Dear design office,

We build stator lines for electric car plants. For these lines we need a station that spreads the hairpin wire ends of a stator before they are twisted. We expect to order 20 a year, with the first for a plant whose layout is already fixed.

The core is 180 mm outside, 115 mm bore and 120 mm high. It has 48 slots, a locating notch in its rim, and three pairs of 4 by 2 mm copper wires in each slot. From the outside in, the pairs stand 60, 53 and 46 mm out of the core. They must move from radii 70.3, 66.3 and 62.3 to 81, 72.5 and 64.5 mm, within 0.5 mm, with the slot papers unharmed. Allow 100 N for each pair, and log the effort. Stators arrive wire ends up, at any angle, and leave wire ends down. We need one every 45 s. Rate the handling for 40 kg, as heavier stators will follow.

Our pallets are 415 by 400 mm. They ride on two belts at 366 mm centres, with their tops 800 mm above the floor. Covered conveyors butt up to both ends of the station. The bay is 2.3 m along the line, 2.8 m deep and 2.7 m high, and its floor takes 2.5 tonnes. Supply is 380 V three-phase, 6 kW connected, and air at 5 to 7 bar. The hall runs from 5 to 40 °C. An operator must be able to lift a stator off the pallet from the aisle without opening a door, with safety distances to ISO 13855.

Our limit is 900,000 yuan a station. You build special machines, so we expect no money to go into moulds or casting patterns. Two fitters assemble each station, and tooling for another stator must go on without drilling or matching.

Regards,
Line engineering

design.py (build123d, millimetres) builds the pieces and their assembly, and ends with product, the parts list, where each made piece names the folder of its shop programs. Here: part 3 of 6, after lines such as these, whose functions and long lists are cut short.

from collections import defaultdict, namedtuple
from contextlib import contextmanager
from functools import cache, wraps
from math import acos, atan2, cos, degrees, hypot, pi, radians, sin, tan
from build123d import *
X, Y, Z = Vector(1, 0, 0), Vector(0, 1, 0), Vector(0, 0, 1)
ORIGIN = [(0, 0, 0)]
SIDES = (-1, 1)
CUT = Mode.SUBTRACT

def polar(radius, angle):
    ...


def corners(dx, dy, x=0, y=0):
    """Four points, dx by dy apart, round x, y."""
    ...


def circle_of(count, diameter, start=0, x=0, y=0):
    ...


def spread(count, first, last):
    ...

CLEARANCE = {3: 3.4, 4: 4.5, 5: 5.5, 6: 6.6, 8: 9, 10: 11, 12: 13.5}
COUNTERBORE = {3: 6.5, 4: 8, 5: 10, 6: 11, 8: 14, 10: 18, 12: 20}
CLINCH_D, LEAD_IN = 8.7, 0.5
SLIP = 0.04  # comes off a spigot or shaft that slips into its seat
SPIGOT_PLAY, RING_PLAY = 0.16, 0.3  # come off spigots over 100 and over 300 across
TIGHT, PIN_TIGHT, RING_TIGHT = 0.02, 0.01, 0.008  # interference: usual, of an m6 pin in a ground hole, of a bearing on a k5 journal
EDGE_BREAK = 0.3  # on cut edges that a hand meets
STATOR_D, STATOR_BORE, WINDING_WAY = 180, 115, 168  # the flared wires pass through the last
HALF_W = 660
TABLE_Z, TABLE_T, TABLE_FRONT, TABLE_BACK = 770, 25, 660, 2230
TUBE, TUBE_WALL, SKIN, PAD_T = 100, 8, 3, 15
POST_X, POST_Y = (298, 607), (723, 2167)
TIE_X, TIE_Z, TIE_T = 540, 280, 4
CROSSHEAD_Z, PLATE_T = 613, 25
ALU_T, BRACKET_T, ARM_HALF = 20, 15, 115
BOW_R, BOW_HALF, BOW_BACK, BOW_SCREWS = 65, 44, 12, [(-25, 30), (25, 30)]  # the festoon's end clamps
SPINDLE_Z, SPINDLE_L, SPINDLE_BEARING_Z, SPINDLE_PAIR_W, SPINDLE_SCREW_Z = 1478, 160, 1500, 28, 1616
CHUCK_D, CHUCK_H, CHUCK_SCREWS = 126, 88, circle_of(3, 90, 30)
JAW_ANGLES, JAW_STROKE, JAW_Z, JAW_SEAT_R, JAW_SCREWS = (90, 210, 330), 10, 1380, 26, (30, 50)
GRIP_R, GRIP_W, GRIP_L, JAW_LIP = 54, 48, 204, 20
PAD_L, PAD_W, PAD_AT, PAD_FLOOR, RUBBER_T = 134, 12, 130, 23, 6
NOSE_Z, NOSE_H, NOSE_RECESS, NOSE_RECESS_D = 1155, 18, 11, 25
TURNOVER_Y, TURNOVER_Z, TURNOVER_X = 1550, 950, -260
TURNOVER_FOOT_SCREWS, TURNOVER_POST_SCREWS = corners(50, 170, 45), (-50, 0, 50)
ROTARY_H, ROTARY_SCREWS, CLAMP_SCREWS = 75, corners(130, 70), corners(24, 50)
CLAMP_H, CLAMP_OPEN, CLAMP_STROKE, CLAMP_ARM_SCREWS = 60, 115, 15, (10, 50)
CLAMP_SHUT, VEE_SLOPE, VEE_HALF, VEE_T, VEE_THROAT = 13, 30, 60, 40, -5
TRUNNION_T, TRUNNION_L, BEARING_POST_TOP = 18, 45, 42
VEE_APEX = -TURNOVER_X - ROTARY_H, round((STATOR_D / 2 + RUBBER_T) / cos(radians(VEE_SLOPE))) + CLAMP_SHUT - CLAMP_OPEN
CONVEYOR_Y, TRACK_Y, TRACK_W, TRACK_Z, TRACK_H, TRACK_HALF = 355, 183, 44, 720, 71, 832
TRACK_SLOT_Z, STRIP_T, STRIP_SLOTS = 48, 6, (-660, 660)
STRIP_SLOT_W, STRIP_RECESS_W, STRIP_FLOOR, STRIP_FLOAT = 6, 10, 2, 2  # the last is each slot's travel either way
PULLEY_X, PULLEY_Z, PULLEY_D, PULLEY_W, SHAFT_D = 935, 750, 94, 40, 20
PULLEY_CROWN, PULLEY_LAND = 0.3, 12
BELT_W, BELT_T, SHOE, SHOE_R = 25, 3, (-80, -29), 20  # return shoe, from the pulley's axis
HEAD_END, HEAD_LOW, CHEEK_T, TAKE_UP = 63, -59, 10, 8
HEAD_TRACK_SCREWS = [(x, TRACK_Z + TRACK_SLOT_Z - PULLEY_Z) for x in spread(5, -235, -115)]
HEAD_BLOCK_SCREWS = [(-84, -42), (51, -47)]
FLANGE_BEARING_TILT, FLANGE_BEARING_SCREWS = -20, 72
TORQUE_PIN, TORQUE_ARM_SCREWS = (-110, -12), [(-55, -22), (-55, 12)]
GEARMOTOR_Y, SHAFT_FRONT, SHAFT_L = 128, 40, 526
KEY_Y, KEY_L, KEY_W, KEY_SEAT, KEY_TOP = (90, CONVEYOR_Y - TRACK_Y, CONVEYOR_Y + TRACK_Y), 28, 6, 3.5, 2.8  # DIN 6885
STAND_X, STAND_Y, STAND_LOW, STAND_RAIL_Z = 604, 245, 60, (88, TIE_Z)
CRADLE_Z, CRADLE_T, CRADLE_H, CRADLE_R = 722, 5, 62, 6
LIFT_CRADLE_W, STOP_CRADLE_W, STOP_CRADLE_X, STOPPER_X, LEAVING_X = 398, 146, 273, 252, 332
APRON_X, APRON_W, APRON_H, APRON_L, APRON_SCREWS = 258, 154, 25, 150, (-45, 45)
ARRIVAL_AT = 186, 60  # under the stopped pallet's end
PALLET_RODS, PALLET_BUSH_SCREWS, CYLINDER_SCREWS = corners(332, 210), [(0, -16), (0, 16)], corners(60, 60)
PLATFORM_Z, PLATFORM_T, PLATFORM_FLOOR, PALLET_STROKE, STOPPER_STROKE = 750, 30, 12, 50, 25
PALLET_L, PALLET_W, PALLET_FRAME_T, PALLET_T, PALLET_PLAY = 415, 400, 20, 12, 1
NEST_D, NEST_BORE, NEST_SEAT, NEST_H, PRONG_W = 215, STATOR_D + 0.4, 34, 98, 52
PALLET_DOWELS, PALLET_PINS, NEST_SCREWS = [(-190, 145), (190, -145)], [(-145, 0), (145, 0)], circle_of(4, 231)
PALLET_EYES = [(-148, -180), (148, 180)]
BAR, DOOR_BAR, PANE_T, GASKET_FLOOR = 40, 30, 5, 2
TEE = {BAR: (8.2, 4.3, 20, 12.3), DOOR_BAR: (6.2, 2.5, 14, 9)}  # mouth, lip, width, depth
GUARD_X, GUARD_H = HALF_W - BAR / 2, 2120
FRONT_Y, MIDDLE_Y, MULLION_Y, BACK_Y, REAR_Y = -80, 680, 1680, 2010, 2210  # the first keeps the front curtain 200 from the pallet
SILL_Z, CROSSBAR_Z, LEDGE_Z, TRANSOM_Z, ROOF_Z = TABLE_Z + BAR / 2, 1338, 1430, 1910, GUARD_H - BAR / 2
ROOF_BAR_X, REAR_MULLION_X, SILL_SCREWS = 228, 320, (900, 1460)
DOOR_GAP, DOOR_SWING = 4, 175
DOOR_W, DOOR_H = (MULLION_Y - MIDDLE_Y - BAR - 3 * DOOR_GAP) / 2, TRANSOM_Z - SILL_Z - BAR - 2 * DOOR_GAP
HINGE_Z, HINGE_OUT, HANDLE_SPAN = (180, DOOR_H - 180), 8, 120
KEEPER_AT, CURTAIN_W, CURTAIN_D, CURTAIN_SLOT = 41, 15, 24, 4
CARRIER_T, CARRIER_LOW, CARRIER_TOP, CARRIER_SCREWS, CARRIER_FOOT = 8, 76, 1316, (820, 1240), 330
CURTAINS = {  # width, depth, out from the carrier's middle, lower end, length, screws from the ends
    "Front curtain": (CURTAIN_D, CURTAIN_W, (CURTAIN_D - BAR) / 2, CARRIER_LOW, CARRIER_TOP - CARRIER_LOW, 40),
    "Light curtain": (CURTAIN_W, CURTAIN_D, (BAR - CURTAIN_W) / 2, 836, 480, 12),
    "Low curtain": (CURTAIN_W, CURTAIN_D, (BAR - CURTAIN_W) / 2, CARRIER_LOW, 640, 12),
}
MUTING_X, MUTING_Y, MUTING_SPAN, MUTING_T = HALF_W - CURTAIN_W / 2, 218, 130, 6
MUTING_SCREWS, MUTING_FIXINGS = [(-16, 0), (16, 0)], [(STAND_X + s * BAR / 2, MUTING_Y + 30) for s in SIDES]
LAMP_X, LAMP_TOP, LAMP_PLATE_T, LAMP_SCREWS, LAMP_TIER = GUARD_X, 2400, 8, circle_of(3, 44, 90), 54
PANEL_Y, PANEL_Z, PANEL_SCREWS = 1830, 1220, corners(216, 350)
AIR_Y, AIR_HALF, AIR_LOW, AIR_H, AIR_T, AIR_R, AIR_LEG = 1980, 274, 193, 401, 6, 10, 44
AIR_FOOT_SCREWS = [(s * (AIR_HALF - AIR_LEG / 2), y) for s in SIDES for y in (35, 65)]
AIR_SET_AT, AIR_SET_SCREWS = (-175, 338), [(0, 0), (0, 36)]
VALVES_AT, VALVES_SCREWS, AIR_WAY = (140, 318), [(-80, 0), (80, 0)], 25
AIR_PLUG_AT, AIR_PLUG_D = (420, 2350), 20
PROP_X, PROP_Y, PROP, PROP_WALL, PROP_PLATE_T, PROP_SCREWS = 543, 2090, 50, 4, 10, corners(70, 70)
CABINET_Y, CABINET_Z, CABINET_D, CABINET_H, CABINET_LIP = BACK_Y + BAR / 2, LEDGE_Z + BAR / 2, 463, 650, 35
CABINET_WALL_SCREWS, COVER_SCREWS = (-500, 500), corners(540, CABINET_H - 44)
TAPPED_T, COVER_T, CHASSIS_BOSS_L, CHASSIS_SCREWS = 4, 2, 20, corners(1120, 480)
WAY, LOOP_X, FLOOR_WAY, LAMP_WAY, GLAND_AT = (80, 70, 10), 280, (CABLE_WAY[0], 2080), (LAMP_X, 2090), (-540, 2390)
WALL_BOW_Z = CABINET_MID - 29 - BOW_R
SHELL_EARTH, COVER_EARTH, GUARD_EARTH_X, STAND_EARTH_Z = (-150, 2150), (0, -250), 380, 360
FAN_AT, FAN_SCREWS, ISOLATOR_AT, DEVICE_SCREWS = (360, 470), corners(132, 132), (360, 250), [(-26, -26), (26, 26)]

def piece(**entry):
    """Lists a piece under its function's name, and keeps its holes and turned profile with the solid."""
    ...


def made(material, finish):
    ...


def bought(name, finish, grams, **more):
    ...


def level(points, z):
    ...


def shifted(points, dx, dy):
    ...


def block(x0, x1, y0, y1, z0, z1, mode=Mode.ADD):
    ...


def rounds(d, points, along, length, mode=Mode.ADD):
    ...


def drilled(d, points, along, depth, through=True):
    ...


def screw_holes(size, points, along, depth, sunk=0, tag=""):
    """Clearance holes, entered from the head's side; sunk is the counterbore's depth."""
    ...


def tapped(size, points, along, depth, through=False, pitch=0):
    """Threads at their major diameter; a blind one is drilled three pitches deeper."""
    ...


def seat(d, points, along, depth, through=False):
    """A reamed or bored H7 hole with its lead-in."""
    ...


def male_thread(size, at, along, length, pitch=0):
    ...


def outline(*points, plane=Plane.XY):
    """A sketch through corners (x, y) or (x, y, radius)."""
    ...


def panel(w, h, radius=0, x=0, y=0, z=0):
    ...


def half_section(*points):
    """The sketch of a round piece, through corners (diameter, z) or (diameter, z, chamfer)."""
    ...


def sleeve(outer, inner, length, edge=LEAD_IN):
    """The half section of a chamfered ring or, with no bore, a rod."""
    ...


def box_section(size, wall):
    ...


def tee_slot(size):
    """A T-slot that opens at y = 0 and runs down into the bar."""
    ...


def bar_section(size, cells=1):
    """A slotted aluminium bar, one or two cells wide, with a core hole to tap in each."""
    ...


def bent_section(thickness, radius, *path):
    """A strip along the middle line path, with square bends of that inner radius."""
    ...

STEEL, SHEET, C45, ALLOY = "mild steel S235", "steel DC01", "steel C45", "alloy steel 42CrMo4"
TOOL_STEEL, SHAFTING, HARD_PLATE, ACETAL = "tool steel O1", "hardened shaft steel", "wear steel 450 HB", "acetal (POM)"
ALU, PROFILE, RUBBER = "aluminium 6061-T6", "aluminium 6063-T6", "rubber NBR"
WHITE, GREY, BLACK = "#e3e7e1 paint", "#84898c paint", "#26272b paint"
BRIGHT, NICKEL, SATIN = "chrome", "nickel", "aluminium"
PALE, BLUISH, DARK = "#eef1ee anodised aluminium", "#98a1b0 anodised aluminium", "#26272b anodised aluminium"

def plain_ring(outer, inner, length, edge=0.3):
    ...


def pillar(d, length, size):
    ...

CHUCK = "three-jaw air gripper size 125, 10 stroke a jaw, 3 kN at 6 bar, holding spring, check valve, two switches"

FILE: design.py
@bought(CHUCK, "steel", 400)
def make_master_jaw():
    face = SPINDLE_Z - CHUCK_H - JAW_Z
    with BuildPart() as part:
        block(10, 65, -12.97, 12.97, 0, face + 10.03)
        block(22, 62, -17.9, 17.9, face + 10.03, face + 19.97)
        block(10, JAW_SEAT_R, -12.97, 12.97, -62, 0)
        block(GRIP_R + 0.1, 65, -12.97, 12.97, -JAW_LIP, 0)
        tapped(8, [(JAW_SEAT_R, 0, -z) for z in JAW_SCREWS], -X, JAW_SEAT_R - 10, through=True)
    return part.part


@made("aluminium 7075-T6", "#9db8cc anodised aluminium")
def make_gripper_finger():
    high = GRIP_R - JAW_SEAT_R
    with BuildPart() as part:
        block(0, GRIP_L, -GRIP_W / 2, GRIP_W / 2, 0, high + 1)
        rounds(2 * GRIP_R, [(0, 0, -JAW_SEAT_R)], X, GRIP_L, Mode.INTERSECT)
        extrude(panel(PAD_L + 0.4, PAD_W + 0.4, 5, PAD_AT, z=PAD_FLOOR), high, mode=CUT)
        screw_holes(8, [(x, 0, high) for x in JAW_SCREWS], -Z, high, sunk=10)
    return part.part


def rubber_pad(w, h, radius):
    with BuildPart() as part:
        extrude(panel(w, h, radius), RUBBER_T)
    return part.part


@made(RUBBER, "#c9d6d2 rubber")
def make_finger_pad():
    """At a friction of 0.6 the three pads hold 1800 N, over four times the payload."""
    return rubber_pad(PAD_L, PAD_W, 5)


@made(C45, NICKEL)
def make_nose_rod():
    return pillar(16, SPINDLE_Z - CHUCK_H - NOSE_Z - NOSE_H, 8)


@piece(bought="ROD M8x30")
def make_nose_stud():
    with BuildPart() as part:
        rounds(8, ORIGIN, -Z, 30)
    return part.part


@made(ACETAL, "black plastic")
def make_gripper_nose():
    with BuildPart() as part:
        revolve(half_section((0, 0), (74, 0, 6), (74, NOSE_H, 2), (0, NOSE_H)), Axis.Z)
        drilled(CLEARANCE[8], [(0, 0, NOSE_H)], -Z, NOSE_H)
        rounds(NOSE_RECESS_D, ORIGIN, Z, NOSE_RECESS, CUT)
    return part.part


@bought("large washer ISO 7093 for M8, 8.4 x 24 x 2", "steel", 6)
def make_nose_washer():
    return plain_ring(24, 8.4, 2, 0.2)


# ---------------------------------------------------------------- turnover

@made(STEEL, NICKEL)
def make_turnover_foot():
    with BuildPart() as part:
        extrude(panel(120, 204, 6, 30), ALU_T)
        screw_holes(10, level(TURNOVER_FOOT_SCREWS, ALU_T), -Z, ALU_T, sunk=11)
        screw_holes(10, [(-PLATE_T / 2, y, 0) for y in TURNOVER_POST_SCREWS], Z, ALU_T, sunk=11, tag="post")
    return part.part


POST_AXIS = TURNOVER_Z - TABLE_Z - ALU_T


def turnover_upright(over_axis, threads):
    with BuildPart() as part:
        extrude(outline((-80, 0), (80, 0), (80, POST_AXIS + over_axis, 12), (-80, POST_AXIS + over_axis, 12)), PLATE_T)
        tapped(8, level(shifted(threads, 0, POST_AXIS), PLATE_T), -Z, PLATE_T, through=True)
        tapped(10, [(x, 0, PLATE_T / 2) for x in TURNOVER_POST_SCREWS], Y, 20)
    return part.part


@made(STEEL, NICKEL)
def make_turnover_post():
    return turnover_upright(52, ROTARY_SCREWS)


@made(STEEL, NICKEL)
def make_bearing_post():
    with BuildPart() as part:
        add(turnover_upright(BEARING_POST_TOP, circle_of(2, FLANGE_BEARING_SCREWS)))
        tapped(3, [(0, POST_AXIS + BEARING_POST_TOP, PLATE_T / 2)], -Y, 10)
    return part.part


@made(C45, "blackened steel")
def make_trunnion():
    """Carries the second clamp in a self-aligning bearing, so that the stator hangs between two bearings."""
    neck, end = TRUNNION_T + 1, TRUNNION_L - 1
    with BuildPart() as part:
        revolve(half_section((0, 0), (74, 0, 1), (74, TRUNNION_T, 1), (27, TRUNNION_T), (27, neck), (SHAFT_D, neck), (SHAFT_D, end, 1), (0, end)), Axis.Z)
        tapped(8, level(CLAMP_SCREWS, 0), Z, TRUNNION_T, through=True)
    return part.part


ROTARY = "air rotary table, twin rack, 50 bore, 180 degrees, 20 N m at 6 bar, with shock absorbers and two end switches"
CLAMP = "wide parallel air gripper, 40 bore, rack synchronised, 15 stroke a jaw, 1400 N at 6 bar, check valve, two switches"


@bought(ROTARY, SATIN, 4200)
def make_rotary_table():
    high = ROTARY_H - 10
    with BuildPart() as part:
        extrude(panel(190, 100, 5), high)
        rounds(70.1, [(0, 0, high)], -Z, 30, CUT)
        rounds(80.1, [(0, 0, high - 20)], -Z, 20, CUT)
        screw_holes(8, level(ROTARY_SCREWS, high), -Z, high, sunk=10)
    return part.part


@bought(ROTARY, "steel", 1600)
def make_rotary_flange():
    with BuildPart() as part:
        revolve(half_section((0, 25.1), (80, 25.1), (80, 44.9), (70, 44.9), (70, ROTARY_H - 9), (98, ROTARY_H - 9), (98, ROTARY_H, 1), (0, ROTARY_H)), Axis.Z)
        tapped(8, level(CLAMP_SCREWS, ROTARY_H), -Z, 18)
    return part.part


CLAMP_RODS = [(7.5, 15), (-7.5, 45)]


@bought(CLAMP, SATIN, 2000)
def make_clamp_body():
    with BuildPart() as part:
        extrude(panel(170, 70, 3), CLAMP_H)
        rounds(14.1, [(-85, s * y, z) for s in SIDES for y, z in CLAMP_RODS], X, 170, CUT)
        screw_holes(8, level(CLAMP_SCREWS, CLAMP_H), -Z, CLAMP_H, sunk=12)
    return part.part


@bought(CLAMP, "steel", 750)
def make_clamp_slide():
    with BuildPart() as part:
        block(CLAMP_OPEN - 15, CLAMP_OPEN, -30, 30, 0, CLAMP_H)
        rounds(14, [(CLAMP_OPEN, y, z) for y, z in CLAMP_RODS], -X, 170)
        tapped(8, [(CLAMP_OPEN, 0, z) for z in CLAMP_ARM_SCREWS], -X, 11)
    return part.part


@made(ALU, SATIN)
def make_vee_jaw():
    """A beam from clamp to clamp, with a 120 degree vee that closes on the stator's core, on the gripper's path."""
    (middle, apex), slope = VEE_APEX, tan(radians(VEE_SLOPE))
    near, tip = middle - VEE_HALF, apex - VEE_HALF * slope
    half = [(0, 20), (0, 0), (near - 36, 0, 12), (near - 6, tip), (near, tip), (middle - (apex - VEE_THROAT) / slope, VEE_THROAT, 12)]
    with BuildPart() as part:
        extrude(outline(*half, *[(2 * middle - x, *rest) for x, *rest in half[::-1]]), VEE_T)
        screw_holes(8, [(middle + s * (middle - x), 20, VEE_T / 2) for s in SIDES for x in CLAMP_ARM_SCREWS], -Y, 20, sunk=9)
    return part.part


@made(RUBBER, "black rubber")
def make_vee_pad():
    return rubber_pad(28, VEE_T - 4, 3)


# ---------------------------------------------------------------- slotted bars

def slotted_bar(length, size=BAR, cells=1, ends=SIDES, bolts=(), keys=(), bare=()):
    """Bolts are (z, the way they go in, counterbore, tag); keys are the holes through which screws in the slot are tightened."""
    screw, cores = size // 5, [(k - (cells - 1) / 2) * size for k in range(cells)]
    with BuildPart() as part:
        extrude(bar_section(size, cells), length)
        for s in bare:  # a sawn end that nothing covers is deburred by hand
            chamfer(part.faces().sort_by(Axis.Z)[-(s > 0)].edges(), EDGE_BREAK)
        for s in ends:
            tapped(screw, [(x, 0, length * (s > 0)) for x in cores], Z * -s, 22)
        for z, way, sunk, tag in bolts:
            screw_holes(screw, [tuple(Vector(x, 0, z) - way * size / 2) for x in cores], way, size, sunk=sunk, tag=tag)
        if keys:
            drilled(7, [(0, -size / 2, z) for z in keys], Y, size)
    return part.part


BOLT_SEAT = 13


# ---------------------------------------------------------------- conveyor

@made(PROFILE, BLUISH)
def make_stand_leg():
    with BuildPart() as part:
        add(slotted_bar(TRACK_Z - BAR - STAND_LOW, cells=2, bare=[-1], bolts=[(z - STAND_LOW, Y, BOLT_SEAT, "") for z in STAND_RAIL_Z]))
        tapped(12, ORIGIN, Z, 32)
    return part.part


@made(PROFILE, BLUISH)
def make_stand_rail():
    return slotted_bar(2 * STAND_Y - BAR, cells=2)


@made(PROFILE, BLUISH)
def make_stand_top():
    middle = STAND_Y + BAR / 2
    return slotted_bar(2 * middle, cells=2, ends=(), bare=SIDES, bolts=[(middle + s * STAND_Y, Y, BOLT_SEAT, "") for s in SIDES]
                       + [(middle + s * TRACK_Y, -Y, 15, "track") for s in SIDES])


@bought("swivel foot M12 x 70, base 96, 10 kN", "black plastic", 220)
def make_stand_foot():
    with BuildPart() as part:
        revolve(half_section((0, 0), (96, 0), (96, 8), (34, 22), (22, 30), (12, 30), (12, STAND_LOW + 28, 1), (0, STAND_LOW + 28)), Axis.Z)
        male_thread(12, (0, 0, STAND_LOW + 28), -Z, 55)
    return part.part


@made(STEEL, "zinc steel")
def make_tie_bracket():
    with BuildPart() as part:
        extrude(bent_section(TIE_T, TIE_T, (44, TIE_T / 2), (TIE_T / 2, TIE_T / 2), (TIE_T / 2, 86)), 15, both=True)
        screw_holes(6, [(STAND_X - BAR - TIE_X, TIE_T, 0)], -Y, TIE_T)
        screw_holes(6, [(TIE_T, POST_Y[0] - TUBE / 2 - SKIN - CONVEYOR_Y - STAND_Y, 0)], -X, TIE_T)
    return part.part


@made(PROFILE, BLUISH)
def make_track():
    """The belt returns through the lower chamber; the lip on -x guides the pallet."""
    half, lip, slot = TRACK_W / 2, TRACK_Y - PALLET_W / 2 - PALLET_PLAY, tee_slot(BAR)
    with BuildPart() as part:
        with BuildSketch():
            add(outline((-half, 0, 2), (half, 0, 2), (half, TRACK_H, 2), (lip, TRACK_H), (lip, 92, 1), (-half, 92, 1)))
            with Locations(Location((0, 0), 180), *[Location((s * half, TRACK_SLOT_Z), -90 * s) for s in SIDES]):
                add(slot, mode=CUT)
            for w, h, y in ((36, 18, 25), (12, 20, TRACK_SLOT_Z)):
                add(panel(w, h, 2, y=y), mode=CUT)
            for s in SIDES:
                add(panel(12, 6, 1, s * 12, 64.5), mode=CUT)
        extrude(amount=TRACK_HALF, both=True)
        drilled(CLEARANCE[6], [(-half, TRACK_SLOT_Z, s * (PULLEY_X + x)) for s in SIDES for x, _ in HEAD_TRACK_SCREWS], X, TRACK_W)
        tapped(4, [(0, TRACK_H, z) for z in sorted((0, *STRIP_SLOTS))], -Y, 13, through=True)
    return part.part


@made(ACETAL, "#d8dde2 plastic")
def make_wear_strip():
    """Clamped in the middle only; as it warms, its ends slide under the heads of two shoulder screws."""
    with BuildPart() as part:
        extrude(panel(2 * TRACK_HALF - 6, 34), STRIP_T)
        screw_holes(4, [(0, 0, STRIP_T)], -Z, STRIP_T, sunk=3)
        for width, floor in ((STRIP_SLOT_W, 0), (STRIP_RECESS_W, STRIP_FLOOR)):
            with BuildSketch(Plane.XY.offset(floor)):
                with Locations(*[(x, 0) for x in STRIP_SLOTS]):
                    SlotCenterToCenter(2 * STRIP_FLOAT, width)
            extrude(amount=STRIP_T, mode=CUT)
    return part.part


@bought("shoulder screw DIN 923 M4 x 2.5, with a locking patch", "zinc steel", 2)
def make_strip_screw():
    shoulder, head = 2.5, 2.4
    with BuildPart() as part:
        rounds(4, ORIGIN, -Z, 6)
        rounds(5.5, ORIGIN, Z, shoulder)
        rounds(8.5, [(0, 0, shoulder)], Z, head)
        block(-5, 5, -0.6, 0.6, shoulder + head / 2, shoulder + head, CUT)
        male_thread(4, (0, 0, 0), -Z, 6)
    return part.part


def head_cheek(outer):
    """x runs from the pulley's axis to the conveyor's end; the outer cheek takes the screws' heads."""
    back, under, top = HEAD_TRACK_SCREWS[0][0] - 20, TRACK_Z - PULLEY_Z, 60 if outer else PULLEY_D / 2
    points = level(HEAD_TRACK_SCREWS + HEAD_BLOCK_SCREWS, CHEEK_T / 2)
    with BuildPart() as part:
        extrude(outline((back, under, 2), (-114, under, 4), (-114, HEAD_LOW, 3), (HEAD_END, HEAD_LOW, 3), (HEAD_END, top, 3), (back, top, 2)),
                CHEEK_T / 2, both=True)
        drilled(CLEARANCE[6], points, -Z, CHEEK_T) if outer else tapped(6, points, -Z, CHEEK_T, through=True)
    return part.part


@made(ALU, DARK)
def make_outer_drive_cheek():
    with BuildPart() as part:
        add(head_cheek(True))
        Hole(SHAFT_D / 2 + 4)
        tapped(8, level([TORQUE_PIN], CHEEK_T / 2), -Z, CHEEK_T, through=True)
    return part.part

@made(ALU, DARK)
def make_inner_drive_cheek():
    with BuildPart() as part:
        add(head_cheek(False))
        Hole(SHAFT_D / 2 + 4)
        tapped(8, level(circle_of(2, FLANGE_BEARING_SCREWS, FLANGE_BEARING_TILT), CHEEK_T / 2), -Z, CHEEK_T, through=True)
    return part.part


def idler_cheek(outer):
    """The axle lies in the slot, and a screw from the end draws the belt tight."""
    with BuildPart() as part:
        add(head_cheek(outer))
        with BuildSketch():
            with Locations((-29, 0)):
                SlotOverall(94, SHAFT_D + 0.3)
            with Locations((44, 0)):
                RectangleRounded(18, 28, 4)
        extrude(amount=CHEEK_T, both=True, mode=CUT)
        screw_holes(5, [(HEAD_END, 0, 0)], -X, HEAD_END - 16)
    return part.part


@made(ALU, DARK)
def make_outer_idler_cheek():
    return idler_cheek(True)


@made(ALU, DARK)
def make_inner_idler_cheek():
    return idler_cheek(False)


@made(ACETAL, "black plastic")
def make_head_block():
    """Spaces the cheeks, closes the head, and lifts the returning belt into the track; the idler has TAKE_UP each way in it."""
    back, top = TRACK_HALF - PULLEY_X, PULLEY_D / 2
    shoe_x, shoe_y = SHOE[0] + SHOE_R, SHOE[1] + SHOE_R
    with BuildPart() as part:
        extrude(outline((back, HEAD_LOW), (HEAD_END, HEAD_LOW, 3), (HEAD_END, top, 3), (32, top), (32, 0), (0, -45), (shoe_x, -45, 9),
                        (shoe_x, shoe_y, SHOE_R), (back, shoe_y)), TRACK_W / 2, both=True)
        with BuildSketch():
            SlotOverall(PULLEY_D + 2 * (BELT_T + TAKE_UP + 1), PULLEY_D + 4 * BELT_T)
        extrude(amount=TRACK_W / 2, both=True, mode=CUT)
        drilled(CLEARANCE[6], level(HEAD_BLOCK_SCREWS, TRACK_W / 2), -Z, TRACK_W)
    return part.part


@bought("conveyor belt 25 x 3, polyurethane with tension cords, ends prepared for a finger splice", "#55585e rubber", 350, material="rubber")
def make_belt():
    leave = 180 + degrees(atan2(-SHOE[1], -SHOE[0]) + acos((PULLEY_D / 2 + BELT_T + SHOE_R) / hypot(*SHOE)))
    pulley, shoe = Vector(PULLEY_X, 0), Vector(PULLEY_X + SHOE[0], SHOE[1])
    with BuildPart() as part:
        for grown, mode in ((BELT_T, Mode.ADD), (0, CUT)):
            r, q = PULLEY_D / 2 + grown, SHOE_R + BELT_T - grown
            with BuildSketch():
                with BuildLine():
                    wrap = [pulley + Vector(polar(r, a)) for a in (90, 0, leave)]
                    lift = [shoe + Vector(polar(q, a)) for a in (leave - 180, 75, 90)]
                    Line((0, r), wrap[0])
                    ThreePointArc(*wrap)
                    Line(wrap[-1], lift[0])
                    ThreePointArc(*lift)
                    Line(lift[-1], (0, lift[-1].Y))
                    mirror(about=Plane.YZ)
                make_face()
            extrude(amount=BELT_W / 2, both=True, mode=mode)
    return part.part


@made(C45, "steel")
def make_drive_shaft():
    with BuildPart() as part:
        revolve(sleeve(SHAFT_D, 0, SHAFT_L, 1), Axis.Z)
        with BuildSketch(Plane.YZ.offset(SHAFT_D / 2 - KEY_SEAT)):  # DIN 6885 keyways, 6 wide
            with Locations(*[(0, y - SHAFT_FRONT) for y in KEY_Y]):
                SlotOverall(KEY_L, KEY_W, rotation=90)
        extrude(amount=5, mode=CUT)
    return part.part


@bought("parallel key DIN 6885 A 6 x 6 x 28", "steel", 8)
def make_shaft_key():
    with BuildPart() as part:
        with BuildSketch(Plane.YZ.offset(SHAFT_D / 2 - KEY_SEAT)):
            SlotOverall(KEY_L - 0.02, 5.98, rotation=90)
        extrude(amount=6)
    return part.part


def crowned_rim():
    """A pulley's face falls away to each side of a cylindrical land, which keeps the flat belt in the middle."""
    edge = PULLEY_D - 2 * PULLEY_CROWN
    return (edge, 0, 1), *[(PULLEY_D, (PULLEY_W + s * PULLEY_LAND) / 2) for s in SIDES], (edge, PULLEY_W, 1)


@made(ALU, SATIN)
def make_drive_pulley():
    with BuildPart() as part:
        revolve(half_section(*crowned_rim(), (SHAFT_D, PULLEY_W, 1), (SHAFT_D, 0, 1)), Axis.Z)
        block(0, SHAFT_D / 2 + KEY_TOP, -KEY_W / 2, KEY_W / 2, 0, PULLEY_W, CUT)
        drilled(8, [(-PULLEY_D / 2, 0, PULLEY_W / 2)], X, 24, through=False)
        tapped(6, [(24 - PULLEY_D / 2, 0, PULLEY_W / 2)], X, 14, through=True)
    return part.part


@made(ALU, SATIN)
def make_idler_pulley():
    with BuildPart() as part:
        revolve(half_section((42 - TIGHT, 32), (42 - TIGHT, 0, LEAD_IN), *crowned_rim(),  # two bearings 6004
                             (36, PULLEY_W, LEAD_IN), (36, 32)), Axis.Z)
    return part.part


@made(C45, "blackened steel")
def make_idler_axle():
    half = TRACK_W / 2 + CHEEK_T
    with BuildPart() as part:
        revolve(half_section((0, -half), (SHAFT_D, -half, LEAD_IN), (SHAFT_D, 12), (25, 12), (25, TRACK_W / 2), (SHAFT_D, TRACK_W / 2),
                             (SHAFT_D, half, LEAD_IN), (0, half)), Axis.Z)
        tapped(5, [(SHAFT_D / 2, 0, s * (half - CHEEK_T / 2)) for s in SIDES], -X, SHAFT_D, through=True)
    return part.part


@made(C45, "blackened steel")
def make_idler_spacer():
    return plain_ring(25, SHAFT_D + 0.2, TRACK_W / 2 - 12)


@piece(bought="BEARING 6004")
def make_idler_bearing_outer():
    return plain_ring(42, 27.6, 12)


@piece(bought="BEARING 6004")
def make_idler_bearing_inner():
    return plain_ring(27, 20, 12, 0.1)


FLANGE_BEARING = "oval flange bearing unit, bore 20, sealed, with clamp collar"
GEARMOTOR = "worm gearmotor 250 W 380 V, 30:1, 47 rpm, 35 N m, hollow shaft 20"


@bought(FLANGE_BEARING, "#a9adb3 paint", 190)
def make_flange_bearing():
    with BuildPart() as part:
        extrude(outline((-66, 0, 10), (0, -32, 20), (66, 0, 10), (0, 32, 20)), 8)
        rounds(52, ORIGIN, Z, 18)
        Hole(14.05)
        screw_holes(8, level(circle_of(2, FLANGE_BEARING_SCREWS), 8), -Z, 8)
    return part.part


@bought(FLANGE_BEARING, "steel", 60)
def make_flange_bearing_ring():
    return plain_ring(28, SHAFT_D, 25)


@bought(GEARMOTOR, "#2e3037 paint", 8600)
def make_gearmotor():
    """The shaft lies along y; y = 0 is the face toward the conveyor."""
    with BuildPart() as part:
        extrude(outline((-50, 57, 5), (-50, -62, 40), (62, -62, 8), (85, -38, 5), (85, 57, 5), plane=Plane.XZ), 94)
        extrude(outline((-48, 20, 15), (-42, -52, 30), (42, -52, 30), (54, 10, 15), (5, 56, 15), plane=Plane.XZ.offset(94)), 8)
        rounds(7, [(x, -102, z) for x, z in circle_of(4, 74)], Y, 3, CUT)
        rounds(66, [(42, -47, 57)], Z, 5)
        for d, z, high in ((80, -55, 75), (120, -80, 22)):
            rounds(d, [(0, -54, z)], -Z, high)
        extrude(panel(114, 112, 12, -2, -54, -128), -134)
        extrude(panel(122, 120, 18, -2, -54, -260), -26)
        extrude(panel(122, 120, 18, -2, -54, -286), -26, taper=22)
        extrude(panel(66, 96, 5, 82, -54, -162), -108)  # terminal box
        extrude(panel(8, 84, 3, 117, -54, -168), -96)
        rounds(24, [(86, y, -162) for y in (-76, -32)], Z, 7)
        rounds(35.1, [(0, 0, 0)], -Y, 92, CUT)
        rounds(70.2, [(0, -35, 0)], -Y, 24, CUT)
        tapped(6, [(-x, 0, z) for x, z in TORQUE_ARM_SCREWS], -Y, 14)
    return part.part


@bought(GEARMOTOR, "steel", 900)
def make_gearmotor_hub():
    with BuildPart() as part:
        revolve(half_section((SHAFT_D, 3, LEAD_IN), (35, 3), (35, -35.1), (70, -35.1), (70, -58.9), (35, -58.9), (35, -91), (SHAFT_D, -91)), Axis.Z)
        block(0, SHAFT_D / 2 + KEY_TOP, -KEY_W / 2, KEY_W / 2, -91, 3, CUT)
    return part.part


@made(STEEL, "zinc steel")
def make_torque_arm():
    with BuildPart() as part:
        extrude(outline((-42, -36, 6), (-42, 27, 6), (-130, 4, 16), (-130, -29, 16)), 6)
        screw_holes(6, level(TORQUE_ARM_SCREWS, 6), -Z, 6)
        screw_holes(8, level([TORQUE_PIN], 0), Z, 6)
    return part.part


@made(C45, "blackened steel")
def make_torque_spacer():
    return plain_ring(24, 9, 6)


def cradle(width):
    """A channel along z that hangs between the tracks."""
    half = TRACK_Y - TRACK_W / 2 - CRADLE_T / 2
    with BuildPart() as part:
        extrude(bent_section(CRADLE_T, CRADLE_R, (-half, CRADLE_H), (-half, CRADLE_T / 2), (half, CRADLE_T / 2), (half, CRADLE_H)), width / 2, both=True)
        for s in SIDES:
            screw_holes(8, [(s * (half - CRADLE_T / 2), TRACK_Z + TRACK_SLOT_Z - CRADLE_Z, k * (width / 2 - 25)) for k in SIDES], X * s, CRADLE_T)
    return part.part


def on_cradle(points, x=0):
    return [(v, CRADLE_T, x + u) for u, v in points]


@made(STEEL, "zinc steel")
def make_lift_cradle():
    with BuildPart() as part:
        add(cradle(LIFT_CRADLE_W))
        rounds(24, on_cradle([(0, 0)]), -Y, CRADLE_T, CUT)
        rounds(21.5, on_cradle(PALLET_RODS), -Y, CRADLE_T, CUT)
        tapped(12, on_cradle([ARRIVAL_AT]), -Y, CRADLE_T, through=True, pitch=1)
        screw_holes(10, on_cradle(CYLINDER_SCREWS), -Y, CRADLE_T)
        tapped(4, on_cradle([at for rod in PALLET_RODS for at in shifted(PALLET_BUSH_SCREWS, *rod)]), -Y, CRADLE_T, through=True)
    return part.part


@made(STEEL, "zinc steel")
def make_stopper_cradle():
    with BuildPart() as part:
        add(cradle(STOP_CRADLE_W))
        rounds(24, on_cradle([(STOPPER_X, 0)], -STOP_CRADLE_X), -Y, CRADLE_T, CUT)
        screw_holes(10, on_cradle(CYLINDER_SCREWS, STOPPER_X - STOP_CRADLE_X), -Y, CRADLE_T)
        tapped(12, on_cradle([(LEAVING_X, 0)], -STOP_CRADLE_X), -Y, CRADLE_T, through=True, pitch=1)
    return part.part


@made(SHEET, "zinc steel")
def make_stopper_apron():
    """A channel along z under the front track, which keeps knocks off the stopper's fittings."""
    half = (APRON_W - SKIN) / 2
    with BuildPart() as part:
        extrude(bent_section(SKIN, SKIN, (-half, APRON_H), (-half, SKIN / 2), (half, SKIN / 2), (half, APRON_H)), APRON_L, dir=Z)
        screw_holes(8, [(x, SKIN, TRACK_W / 2) for x in APRON_SCREWS], -Y, SKIN)
    return part.part


def air_cylinder(stroke):
    with BuildPart() as part:
        extrude(panel(76, 76, 5), -90)
        rounds(5, [(x, s * 37, -90) for s in SIDES for x in (-14, 0, 14)], Z, 90, CUT)  # switch grooves
        for s in SIDES:
            rounds(16, [(0, 0, -66)], X * s, 58)  # speed controllers
        rounds(20.1, ORIGIN, -Z, 15, CUT)
        rounds(63, [(0, 0, -15)], -Z, stroke + 15, CUT)
        tapped(10, level(CYLINDER_SCREWS, 0), -Z, 18)
    return part.part


def piston_rod(piston_z, top):
    with BuildPart() as part:
        revolve(half_section((0, piston_z - 15), (62.9, piston_z - 15), (62.9, piston_z), (20, piston_z), (20, top, LEAD_IN), (0, top)), Axis.Z)
        tapped(10, [(0, 0, top)], -Z, 18)
    return part.part


LIFT_CYLINDER = "compact air cylinder 63 x 50, 1870 N at 6 bar, with two switches and piloted check valves"
STOP_CYLINDER = "stopper air cylinder 63 x 25, non-rotating rod, with switch"
DOG_Z, DOG_T, DOG_FOOT, DOG_H, DAMPER_AT = 780, 14, 10, 39, 29


@bought(LIFT_CYLINDER, "#c9d0e0 anodised aluminium", 750)
def make_pallet_cylinder():
    return air_cylinder(PALLET_STROKE)


@bought(LIFT_CYLINDER, BRIGHT, 350)
def make_pallet_piston():
    return piston_rod(-15 - PALLET_STROKE, PLATFORM_Z - CRADLE_Z)


@bought(STOP_CYLINDER, "#c9d0e0 anodised aluminium", 800)
def make_stopper_cylinder():
    return air_cylinder(STOPPER_STROKE)


@bought(STOP_CYLINDER, BRIGHT, 300)
def make_stopper_piston():
    return piston_rod(-15, DOG_Z - CRADLE_Z)


@made(C45, NICKEL)
def make_stop_dog():
    """Its steel face sets the pallet's place, once the damper in it has taken the blow."""
    face = PALLET_L / 2 - STOPPER_X
    with BuildPart() as part:
        extrude(outline((face, 0, 6), (14, 0), (14, DOG_FOOT, 2), (face + DOG_T, DOG_FOOT, 6), (face + DOG_T, DOG_H, 1), (face, DOG_H, 3)),
                10, both=True)
        screw_holes(10, [(0, DOG_FOOT, 0)], -Y, DOG_FOOT)
        tapped(10, [(face, DAMPER_AT, 0)], X, DOG_T, through=True, pitch=1)
    return part.part


@bought("hydraulic shock absorber M10 x 1 with lock nut, 7 stroke, 5 J", "blackened steel", 25)
def make_stop_damper():
    with BuildPart() as part:
        revolve(half_section((0, 0), (3, 0), (3, 1), (10, 1, LEAD_IN), (10, DOG_T), (15, DOG_T), (15, DOG_T + 3), (10, DOG_T + 3),
                             (10, 47, LEAD_IN), (0, 47)), Axis.Z)
        male_thread(10, (0, 0, DOG_T), -Z, DOG_T - 1, 1)
    return part.part


@bought("photoelectric sensor M12 x 1 with lock nut, 24 V PNP, 15 mm range", NICKEL, 45)
def make_pallet_sensor():
    with BuildPart() as part:
        revolve(half_section((0, -14), (12, -14), (12, 0), (17, 0), (17, 6), (12, 6), (12, 68, 1), (0, 68)), Axis.Z)
        male_thread(12, (0, 0, 0), -Z, 14, 1)
    return part.part


@bought("flanged linear ball bush LMF12, 12 x 21 x 30", "steel", 75)
def make_pallet_bush():
    with BuildPart() as part:
        revolve(half_section((12.04, -24, LEAD_IN), (21, -24, LEAD_IN), (21, 0), (42, 0), (42, 6), (12.04, 6, LEAD_IN)), Axis.Z)
        screw_holes(4, level(PALLET_BUSH_SCREWS, 6), -Z, 6)
    return part.part


PALLET_ROD_L, COLLAR_L = 104, 28


@made(SHAFTING, BRIGHT)
def make_pallet_rod():
    return pillar(12, PALLET_ROD_L, 6)


@made(ALU, SATIN)
def make_rod_collar():
    with BuildPart() as part:
        revolve(sleeve(18, 0, COLLAR_L, 1), Axis.Z)
        screw_holes(6, ORIGIN, Z, COLLAR_L, sunk=8)
    return part.part


@made(ALU, SATIN)
def make_platform():
    """Its well takes the wire ends that hang through the pallet."""
    with BuildPart() as part:
        extrude(panel(354, 236, 8), PLATFORM_T)
        rounds(STATOR_D, [(0, 0, PLATFORM_FLOOR)], Z, PLATFORM_T, CUT)
        screw_holes(10, [(0, 0, PLATFORM_FLOOR)], -Z, PLATFORM_FLOOR)
        screw_holes(6, level(PALLET_RODS, PLATFORM_T), -Z, PLATFORM_T, sunk=17)
        seat(12, level(PALLET_PINS, PLATFORM_T), -Z, 12)
        screw_holes(6, level(PALLET_PINS, 0), Z, PLATFORM_T - 12, tag="pin")
    return part.part


@bought("hardened locating pin 16 x 8 with shoulder, shank 12, tapped M6", "steel", 20)
def make_pallet_pin():
    with BuildPart() as part:
        revolve(half_section((0, -11), (12 - SLIP, -11, LEAD_IN), (12 - SLIP, 0), (16, 0), (16, 8, 2.5), (0, 8)), Axis.Z)
        tapped(6, [(0, 0, -11)], Z, 13)
    return part.part


@made(ALU, "#d5dae6 anodised aluminium")
def make_pallet_frame():
    """Rides on the belts; the platform rises through it and lifts the plate along its dowels."""
    with BuildPart() as part:
        extrude(panel(PALLET_L, PALLET_W, 6), PALLET_FRAME_T)
        extrude(panel(362, 250, 10), PALLET_FRAME_T, mode=CUT)
        seat(8 - 2 * TIGHT, level(PALLET_DOWELS, PALLET_FRAME_T), -Z, PALLET_FRAME_T, through=True)
    return part.part


@made(ALU, "#96969a anodised aluminium")
def make_pallet_plate():
    with BuildPart() as part:
        extrude(panel(PALLET_L - 10, PALLET_W - 8, 5), PALLET_T)
        seat(STATOR_D, [(0, 0, PALLET_T)], -Z, PALLET_T, through=True)
        seat(8.2, level(PALLET_DOWELS, 0), Z, PALLET_T, through=True)
        seat(16.1, level(PALLET_PINS, 0), Z, 9)
        tapped(5, level(NEST_SCREWS, PALLET_T), -Z, PALLET_T, through=True)
        tapped(8, level(PALLET_EYES, PALLET_T), -Z, PALLET_T, through=True)
    return part.part


@made(C45, BRIGHT)
def make_nest():
    """The stator's core stands on the ring, between four prongs."""
    with BuildPart() as part:
        revolve(half_section((WINDING_WAY, -4, LEAD_IN), (STATOR_D - SPIGOT_PLAY, -4, LEAD_IN), (STATOR_D - SPIGOT_PLAY, 0), (246, 0, LEAD_IN),
                             (246, 6, 1), (NEST_D, 6), (NEST_D, NEST_H, 1), (NEST_BORE, NEST_H, 5), (NEST_BORE, NEST_SEAT),
                             (WINDING_WAY, NEST_SEAT, 1)), Axis.Z)
        for x, y in corners(PRONG_W + 100, PRONG_W + 100):
            extrude(panel(100, 100, 0, x, y, NEST_SEAT), 70, mode=CUT)
        screw_holes(5, level(NEST_SCREWS, 6), -Z, 6)
    return part.part


# ---------------------------------------------------------------- guard

def guard_post(low, high, bolts=(), keys=(), ends=(), bare=()):
    return slotted_bar(high - low, ends=ends, bare=bare, bolts=[(z - low, -X, BOLT_SEAT, "") for z in bolts], keys=[z - low for z in keys])


def side_rail(front, back, bolts=()):
    """Between the posts at front and back; its own y points down."""
    return slotted_bar(back - front - BAR, bolts=[(y - front - BAR / 2, *rest) for y, *rest in bolts])


@made(PROFILE, PALE)
def make_front_post():
    return guard_post(0, GUARD_H, (CROSSBAR_Z, ROOF_Z), (CROSSBAR_Z, ROOF_Z), bare=SIDES)


@made(PROFILE, PALE)
def make_middle_post():
    return guard_post(TABLE_Z, GUARD_H - BAR, keys=(SILL_Z, CROSSBAR_Z, TRANSOM_Z), ends=[1])


@made(PROFILE, PALE)
def make_back_post():
    return guard_post(TABLE_Z + BAR, GUARD_H, (LEDGE_Z, TRANSOM_Z, ROOF_Z), (LEDGE_Z, TRANSOM_Z, ROOF_Z), ends=[-1], bare=[1])


@made(PROFILE, PALE)
def make_rear_post():
    return guard_post(TABLE_Z, CABINET_Z, (SILL_Z, LEDGE_Z), (SILL_Z, LEDGE_Z))


@made(PROFILE, PALE)
def make_mullion():
    return slotted_bar(TRANSOM_Z - SILL_Z - BAR)


@made(PROFILE, PALE)
def make_rear_mullion():
    return slotted_bar(LEDGE_Z - SILL_Z - BAR)


@made(PROFILE, PALE)
def make_sill():
    return side_rail(MIDDLE_Y, REAR_Y, [(y, -Y, BOLT_SEAT, "") for y in (MULLION_Y, BACK_Y)] + [(y, Y, BOLT_SEAT, "table") for y in SILL_SCREWS])


@made(PROFILE, PALE)
def make_transom():
    return side_rail(MIDDLE_Y, BACK_Y, [(MULLION_Y, Y, BOLT_SEAT + 8, "")])


@made(PROFILE, PALE)
def make_eaves_bar():
    return side_rail(FRONT_Y, BACK_Y, [(MIDDLE_Y, Y, BOLT_SEAT, "")])


@made(PROFILE, PALE)
def make_roof_bar():
    return side_rail(FRONT_Y, BACK_Y)


@made(PROFILE, PALE)
def make_bay_bar():
    return side_rail(FRONT_Y, MIDDLE_Y)


@made(PROFILE, PALE)
def make_stub_bar():
    return side_rail(BACK_Y, REAR_Y)


@made(PROFILE, PALE)
def make_cross_bar():
    return slotted_bar(2 * GUARD_X - BAR)


@made(PROFILE, PALE)
def make_door_stile():
    depth = TEE[DOOR_BAR][3]
    fittings = [(DOOR_H + s * span) / 2 for span in (HANDLE_SPAN, DOOR_H - 2 * KEEPER_AT) for s in SIDES]
    with BuildPart() as part:
        add(slotted_bar(DOOR_H, DOOR_BAR, ends=(), bolts=[(z, X, depth + 1, "") for z in (DOOR_BAR / 2, DOOR_H - DOOR_BAR / 2)]))
        tapped(6, [(0, DOOR_BAR / 2 - depth, z) for z in (*HINGE_Z, *fittings)], -Y, DOOR_BAR - 2 * depth, through=True)
    return part.part


@made(PROFILE, PALE)
def make_door_rail():
    return slotted_bar(DOOR_W - 2 * DOOR_BAR, DOOR_BAR)


PANES = {  # between the middles of the bars round it, and the bars' size
    "Front pane": (2 * GUARD_X, ROOF_Z - CROSSBAR_Z, BAR), "Bay pane": (MIDDLE_Y - FRONT_Y, ROOF_Z - CROSSBAR_Z, BAR),
    "Transom pane": (BACK_Y - MIDDLE_Y, ROOF_Z - TRANSOM_Z, BAR), "Stub pane": (REAR_Y - BACK_Y, LEDGE_Z - SILL_Z, BAR),
    "Side pane": (BACK_Y - MULLION_Y, TRANSOM_Z - SILL_Z, BAR), "Door pane": (DOOR_W - DOOR_BAR, DOOR_H - DOOR_BAR, DOOR_BAR),
    "Rear pane": (2 * REAR_MULLION_X, LEDGE_Z - SILL_Z, BAR), "Rear side pane": (GUARD_X - REAR_MULLION_X, LEDGE_Z - SILL_Z, BAR),
    "Roof pane": (2 * ROOF_BAR_X, BACK_Y - FRONT_Y, BAR), "Roof side pane": (GUARD_X - ROOF_BAR_X, BACK_Y - FRONT_Y, BAR),
}


def glazed_outline(name, inset, radius=()):
    """That far inside the floors of the slots; the roof's side panes are notched round the corner posts."""
    w, h, size = PANES[name]
    depth = TEE[size][3]
    x, y = (w - size) / 2 + depth - inset, (h - size) / 2 + depth - inset
    corner = [(x, y - depth), (x - depth, y - depth), (x - depth, y)] if name == "Roof side pane" else [(x, y)]
    return outline(*[(i * u, j * v, *radius) for i, j in ((1, 1), (-1, 1), (-1, -1), (1, -1)) for u, v in corner[::i * j]])


def pane(name):
    with BuildPart() as part:
        extrude(glazed_outline(name, GASKET_FLOOR, (4,)), PANE_T)
    return part.part


@piece()
def make_gasket(name):
    w, h, size = PANES[name]
    wall = 1.2 * (TEE[size][0] - PANE_T) / 2  # the slot's lips squeeze it by a sixth
    with BuildPart() as part:
        extrude(glazed_outline(name, 0).moved(Pos(0, 0, -wall)), PANE_T + 2 * wall)
        extrude(glazed_outline(name, GASKET_FLOOR, (4,)), PANE_T, mode=CUT)
        extrude(panel(w - size + 1, h - size + 1, 12 * (name == "Roof side pane")), BAR, both=True, mode=CUT)
    return part.part


CLEAR, SMOKED = "clear", "#a5a3a7 plastic"


@made("PC", CLEAR)
def make_front_pane():
    return pane("Front pane")


@made("PC", CLEAR)
def make_bay_pane():
    return pane("Bay pane")


@made("PC", CLEAR)
def make_transom_pane():
    return pane("Transom pane")


@made("PC", CLEAR)
def make_stub_pane():
    return pane("Stub pane")


@made("PC", CLEAR)
def make_side_pane():
    return pane("Side pane")


PANEL_AT = PANEL_Y - (MULLION_Y + BACK_Y) / 2, PANEL_Z - (SILL_Z + TRANSOM_Z) / 2


@made("PC", CLEAR)
def make_panel_pane():
    with BuildPart() as part:
        add(pane("Side pane"))
        extrude(panel(192, 322, 8, *PANEL_AT), PANE_T, mode=CUT)
        screw_holes(5, level(shifted(PANEL_SCREWS, *PANEL_AT), 0), Z, PANE_T)
    return part.part


@made("PC", CLEAR)
def make_door_pane():
    return pane("Door pane")


@made("PC", SMOKED)
def make_rear_pane():
    return pane("Rear pane")


@made("PC", SMOKED)
def make_rear_side_pane():
    return pane("Rear side pane")


@made("PC", CLEAR)
def make_roof_pane():
    return pane("Roof pane")


@made("PC", CLEAR)
def make_roof_side_pane():
    return pane("Roof side pane")


HINGE = "profile hinge 40/30, die-cast"


@bought(HINGE, "zinc", 55)
def make_hinge_leaf():
    with BuildPart() as part:
        block(-32, -6, 0, 5, -25, 25)
        for s in SIDES:
            block(-8, 0, 0, HINGE_OUT, s * 10.1, s * 25)
            rounds(13, [(DOOR_GAP / 2, HINGE_OUT, s * 10.1)], Z * s, 14.9)
        rounds(6, [(DOOR_GAP / 2, HINGE_OUT, -20)], Z, 40)
        screw_holes(6, [(-BAR / 2, 5, 0)], -Y, 5)
    return part.part


@bought(HINGE, "zinc", 45)
def make_hinge_flap():
    with BuildPart() as part:
        block(10, 32, 0, 5, -25, 25)
        block(DOOR_GAP, 12, 0, HINGE_OUT, -10, 10)
        rounds(13, [(DOOR_GAP / 2, HINGE_OUT, -10)], Z, 20)
        rounds(6.1, [(DOOR_GAP / 2, HINGE_OUT, -10)], Z, 20, CUT)
        screw_holes(6, [(DOOR_GAP + DOOR_BAR / 2, 5, 0)], -Y, 5)
    return part.part


@bought("bow handle 120, polyamide", "black plastic", 50)
def make_door_handle():
    half = HANDLE_SPAN / 2
    with BuildPart() as part:
        extrude(outline((0, -half - 10), (38, -half - 10, 14), (38, half + 10, 14), (0, half + 10), (0, half - 10), (27, half - 10, 8),
                        (27, 10 - half, 8), (0, 10 - half), plane=Plane.YZ), 10, both=True)
        screw_holes(6, [(0, 38, s * half) for s in SIDES], -Y, 38, sunk=28)
    return part.part


@bought("coded safety door switch 24 V, two channels, with 500 N guard locking magnet", "#b02a30 plastic", 90)
def make_door_switch():
    with BuildPart() as part:
        block(-14, 14, -83, 12, 0, 14)
        screw_holes(6, [(0, 0, 14)], -Z, 14, sunk=8)
    return part.part


@bought("coded keeper for the door switch", "#b02a30 plastic", 25)
def make_door_keeper():
    with BuildPart() as part:
        extrude(panel(28, 36, 3), BAR - DOOR_BAR)
        screw_holes(6, [(0, 0, BAR - DOOR_BAR)], -Z, BAR - DOOR_BAR, sunk=5)
    return part.part


def curtain_screws(name):
    *_, low, length, end = CURTAINS[name]
    return low + end, low + length - end


@made(ALU, PALE)
def make_curtain_carrier():
    """Holds the light curtains behind a post, on either hand; y is the height above the floor."""
    with BuildPart() as part:
        block(-BAR / 2, BAR / 2, CARRIER_LOW, CARRIER_TOP, 0, CARRIER_T)
        for heights, tag in ((CARRIER_SCREWS, ""), ([CARRIER_FOOT], "foot")):
            screw_holes(6, [(0, y, CARRIER_T) for y in heights], -Z, CARRIER_T, sunk=4, tag=tag)
        tapped(6, [(s * CURTAINS[name][2], y, CARRIER_T) for name in CURTAINS for y in curtain_screws(name) for s in SIDES],
               -Z, CARRIER_T, through=True)
    return part.part


@bought("spacer sleeve 16 x 6.4 x 10", "zinc steel", 13)
def make_carrier_spacer():
    return plain_ring(16, 6.4, POST_Y[0] - TUBE / 2 - SKIN - TABLE_FRONT)


def curtain_stick(name):
    """The lower screw sets its height; the upper one lies in a slot."""
    wide, deep, _, low, length, _ = CURTAINS[name]
    sunk = deep - 8.5
    with BuildPart() as part:
        extrude(panel(wide, length, 3, y=low + length / 2), deep)
        screw_holes(6, [(0, y, deep) for y in curtain_screws(name)], -Z, deep, sunk=sunk)
        for width, depth in ((CLEARANCE[6], deep), (COUNTERBORE[6], sunk)):
            with BuildSketch(Plane((0, curtain_screws(name)[1], deep), Y, Z)):
                SlotCenterToCenter(CURTAIN_SLOT, width)
            extrude(amount=-depth, mode=CUT)
    return part.part


@bought("safety light curtain 24 V, type 4, 14 mm resolution, 1240 high, slim sender or receiver", PALE, 600)
def make_front_curtain():
    return curtain_stick("Front curtain")


@bought("safety light curtain 24 V, type 4, 14 mm resolution, 480 high, slim sender or receiver", PALE, 250)
def make_light_curtain():
    return curtain_stick("Light curtain")


@bought("safety light curtain 24 V, type 4, 14 mm resolution, 640 high, slim sender or receiver", PALE, 320)
def make_low_curtain():
    return curtain_stick("Low curtain")


@made(STEEL, "zinc steel")
def make_muting_strip():
    """Holds a sensor on each side of a side curtain; only a pallet covers both, and it does so before its nest meets the beams."""
    with BuildPart() as part:
        extrude(panel(MUTING_SPAN + 50, 52, 4, y=16), MUTING_T)
        drilled(CLEARANCE[6], level(shifted(MUTING_FIXINGS, -MUTING_X, -MUTING_Y), MUTING_T), -Z, MUTING_T)
        tapped(4, [(s * MUTING_SPAN / 2 + x, y, MUTING_T) for s in SIDES for x, y in MUTING_SCREWS], -Z, MUTING_T, through=True)
    return part.part


@bought("inductive muting sensor 24 V PNP, upright block, 10 mm range on all metals", "#6d7278 plastic", 60)
def make_muting_sensor():
    with BuildPart() as part:
        extrude(panel(42, 20, 3), 6)
        extrude(panel(20, 20, 2), 68)
        screw_holes(4, level(MUTING_SCREWS, 6), -Z, 6)
    return part.part


@bought("operator panel 24 V 12 W, 7 inch touch screen, in a steel box", WHITE, 4500)
def make_operator_panel():
    with BuildPart() as part:
        extrude(panel(240, 380, 4), 92)
        extrude(panel(188, 318, 8), -PANE_T - 2)
        extrude(panel(160, 100, 2, y=85, z=-PANE_T - 2), 1, mode=CUT)
        rounds(24, [(x, -10, -PANE_T - 2) for x in (-55, 0, 55)], -Z, 8)
        rounds(31, [(0, -100, -PANE_T - 2)], Z, 60, CUT)
        rounds(12, [(0, -100, 30)], Y, 290, CUT)
        tapped(4, level([(-x, y - 100) for x, y in DEVICE_SCREWS], -PANE_T - 2), Z, 10)
        tapped(5, level(PANEL_SCREWS, 0), Z, 10)
    return part.part


@bought("emergency stop button, two break contacts, 24 V", "#c0281e plastic", 80)
def make_stop_button():
    with BuildPart() as part:
        revolve(half_section((0, -45), (30, -45), (30, 18), (40, 18), (40, 32, 4), (0, 32)), Axis.Z)
        extrude(panel(66, 66, 6), 3)
        screw_holes(4, level(DEVICE_SCREWS, 3), -Z, 3)
    return part.part


@made(ALU, PALE)
def make_lamp_plate():
    with BuildPart() as part:
        extrude(panel(110, 62, 4, -23), LAMP_PLATE_T)
        screw_holes(6, [(x, 0, LAMP_PLATE_T) for x in (-66, -42)], -Z, LAMP_PLATE_T)
        tapped(4, level(LAMP_SCREWS, LAMP_PLATE_T), -Z, LAMP_PLATE_T, through=True)
    return part.part


LAMP = "signal tower 24 V 5 W, 50 across, three LED tiers, on a pole"
LAMP_CAP = 6
LAMP_BASE_H = LAMP_TOP - LAMP_CAP - 3 * LAMP_TIER - GUARD_H - LAMP_PLATE_T


@bought(LAMP, "white plastic", 180)
def make_lamp_base():
    with BuildPart() as part:
        revolve(half_section((0, 0), (58, 0), (58, 5, 1), (30, 5), (20, 14), (20, 48), (50, 48, 3), (50, LAMP_BASE_H), (0, LAMP_BASE_H)), Axis.Z)
        screw_holes(4, level(LAMP_SCREWS, 5), -Z, 5)
    return part.part


@bought(LAMP, "#e3d22a plastic", 50)
def make_yellow_tier():
    return plain_ring(50, 0, LAMP_TIER)


@bought(LAMP, "#dc2632 plastic", 50)
def make_red_tier():
    return plain_ring(50, 0, LAMP_TIER)


@bought(LAMP, "#25d233 plastic", 50)
def make_green_tier():
    return plain_ring(50, 0, LAMP_TIER)


@bought(LAMP, "white plastic", 10)
def make_lamp_cap():
    return plain_ring(50, 0, LAMP_CAP, 1)


# ---------------------------------------------------------------- air set

def on_air_panel(points, at):
    return [(0, at[1] + v, at[0] + u) for u, v in points]


@made("structural steel S355", "#b4c6bd paint")
def make_air_panel():
    """Its z lies across the machine; the two legs end in feet that are bent back."""
    with BuildPart() as part:
        extrude(bent_section(AIR_T, AIR_R, (AIR_T / 2, AIR_H), (AIR_T / 2, AIR_T / 2), (80, AIR_T / 2)), AIR_HALF, both=True)
        block(0, 80, 0, AIR_LOW, AIR_LEG - AIR_HALF, AIR_HALF - AIR_LEG, CUT)
        rounds(AIR_WAY, [(0, AIR_SET_AT[1], 0)], X, AIR_T, CUT)  # for the hose
        screw_holes(8, [(y, AIR_T, x) for x, y in AIR_FOOT_SCREWS], -Y, AIR_T)
        tapped(5, on_air_panel(AIR_SET_SCREWS, AIR_SET_AT) + on_air_panel(VALVES_SCREWS, VALVES_AT), X, AIR_T, through=True)
    return part.part


@bought("air preparation set G3/8, 10 bar: 24 V dump valve, filter regulator with gauge, lubricator, pressure switch", "#c2cfc8 paint", 1500)
def make_air_set():
    """x across, y up, z out from its bracket."""
    with BuildPart() as part:
        block(-9, 9, -28, 46, 0, 5)
        rounds(30, ORIGIN, Z, 68)
        rounds(16, [(-146, 0, 40)], X, 226)
        rounds(34, [(-126, 0, 40)], X, 62)
        for x in (-30, 30):
            extrude(panel(46, 56, 6, x * 1.1, z=14), 52)
            rounds(38, [(x, -28, 40)], -Y, 84)
            rounds(28, [(x, -112, 40)], -Y, 20)
        rounds(34, [(-30, 28, 40)], Y, 50)
        rounds(16, [(30, 28, 40)], Y, 20)
        rounds(22, [(60, 0, 40)], X, 12)
        screw_holes(5, level(AIR_SET_SCREWS, 68), -Z, 68, sunk=63)
    return part.part


@bought("air coupling plug 7.2 with hose nut", "brass", 40)
def make_air_plug():
    with BuildPart() as part:
        revolve(half_section((7, 0), (AIR_PLUG_D, 0, 1), (AIR_PLUG_D, 30, 1), (12, 30), (12, 50, 1), (7, 50)), Axis.Z)
    return part.part


@bought("valve island 24 V, five 5/2 valves with sensor inputs, bus node", "#3c4046 plastic", 1300)
def make_valve_island():
    with BuildPart() as part:
        extrude(panel(180, 90, 3), 5)
        extrude(panel(140, 90, 3), 30)
        for x in spread(6, -55, 55):
            extrude(panel(19, 84, 2, x), 62)
        screw_holes(5, level(VALVES_SCREWS, 5), -Z, 5)
    return part.part


# ---------------------------------------------------------------- cabinet

@made(STEEL, WHITE)
def make_cabinet_post():
    with BuildPart() as part:
        extrude(box_section(PROP, PROP_WALL), CABINET_Z - TABLE_Z - 2 * PROP_PLATE_T)
    return part.part


@made(STEEL, WHITE)
def make_cabinet_post_foot():
    with BuildPart() as part:
        extrude(panel(94, 94, 4), PROP_PLATE_T)
        rounds(12, ORIGIN, Z, PROP_PLATE_T, CUT)  # vent
        screw_holes(8, level(PROP_SCREWS, PROP_PLATE_T), -Z, PROP_PLATE_T)
    return part.part


@made(STEEL, WHITE)
def make_cabinet_post_head():
    with BuildPart() as part:
        extrude(panel(94, 94, 4), PROP_PLATE_T)
        tapped(8, level(PROP_SCREWS, PROP_PLATE_T), -Z, PROP_PLATE_T, through=True)
    return part.part


@made(SHEET, WHITE)
def make_cabinet_shell():
    """Floor, wall and roof in one; x runs back from the wall, y up, z across the machine."""
    near, far, top = SKIN / 2, CABINET_D - SKIN / 2, CABINET_H - SKIN / 2
    with BuildPart() as part:
        extrude(bent_section(SKIN, SKIN, (far, CABINET_LIP), (far, near), (near, near), (near, top), (far, top), (far, CABINET_H - CABINET_LIP)),
                HALF_W - TAPPED_T, both=True)
        with BuildSketch(Plane((0, CABINET_H / 2, LOOP_X), Z, X), Plane((FLOOR_WAY[1] - CABINET_Y, 0, FLOOR_WAY[0]), Z, Y)):
            RectangleRounded(*WAY)
        extrude(amount=SKIN, mode=CUT)
        rounds(12, [(LAMP_WAY[1] - CABINET_Y, CABINET_H, LAMP_WAY[0])], -Y, SKIN, CUT)
        rounds(25.5, [(GLAND_AT[1] - CABINET_Y, 0, GLAND_AT[0])], Y, SKIN, CUT)
        screw_holes(8, [(PROP_Y + y - CABINET_Y, SKIN, s * PROP_X + x) for s in SIDES for x, y in PROP_SCREWS], -Y, SKIN, tag="floor")
        screw_holes(8, [(SKIN, TRANSOM_Z - CABINET_Z, x) for x in CABINET_WALL_SCREWS], -X, SKIN)
        screw_holes(6, [(SKIN, WALL_BOW_Z + z - CABINET_Z, LOOP_X + x) for x, z in BOW_SCREWS], -X, SKIN)
        drilled(CLINCH_D, [(CABINET_D, CABINET_H / 2 + y, s * HALF_W / 2 + x) for s in SIDES for x, y in COVER_SCREWS], -X, SKIN)
        drilled(6, [(SHELL_EARTH[1] - CABINET_Y, SKIN, SHELL_EARTH[0])], -Y, SKIN)
    return part.part

@made(STEEL, WHITE)
def make_cabinet_side():
    with BuildPart() as part:
        extrude(panel(CABINET_D, CABINET_H, 2 * SKIN, CABINET_D / 2, CABINET_H / 2), TAPPED_T)
        extrude(panel(120, 120, 4, *FAN_AT), TAPPED_T, mode=CUT)
        rounds(46, level([ISOLATOR_AT], 0), Z, TAPPED_T, CUT)
        tapped(4, level(shifted(FAN_SCREWS, *FAN_AT) + corners(52, 52, *ISOLATOR_AT), TAPPED_T), -Z, TAPPED_T, through=True)
    return part.part


@made(SHEET, WHITE)
def make_cabinet_cover():
    with BuildPart() as part:
        extrude(panel(HALF_W - 1, CABINET_H - 4, 5), COVER_T)
        screw_holes(6, level(COVER_SCREWS, COVER_T), -Z, COVER_T)
        drilled(6, level([COVER_EARTH], COVER_T), -Z, COVER_T)
    return part.part


@made(STEEL, WHITE)
def make_chassis_boss():
    with BuildPart() as part:
        revolve(sleeve(35, 0, CHASSIS_BOSS_L), Axis.Z)
        tapped(8, [(0, 0, CHASSIS_BOSS_L)], -Z, CHASSIS_BOSS_L, through=True)
    return part.part
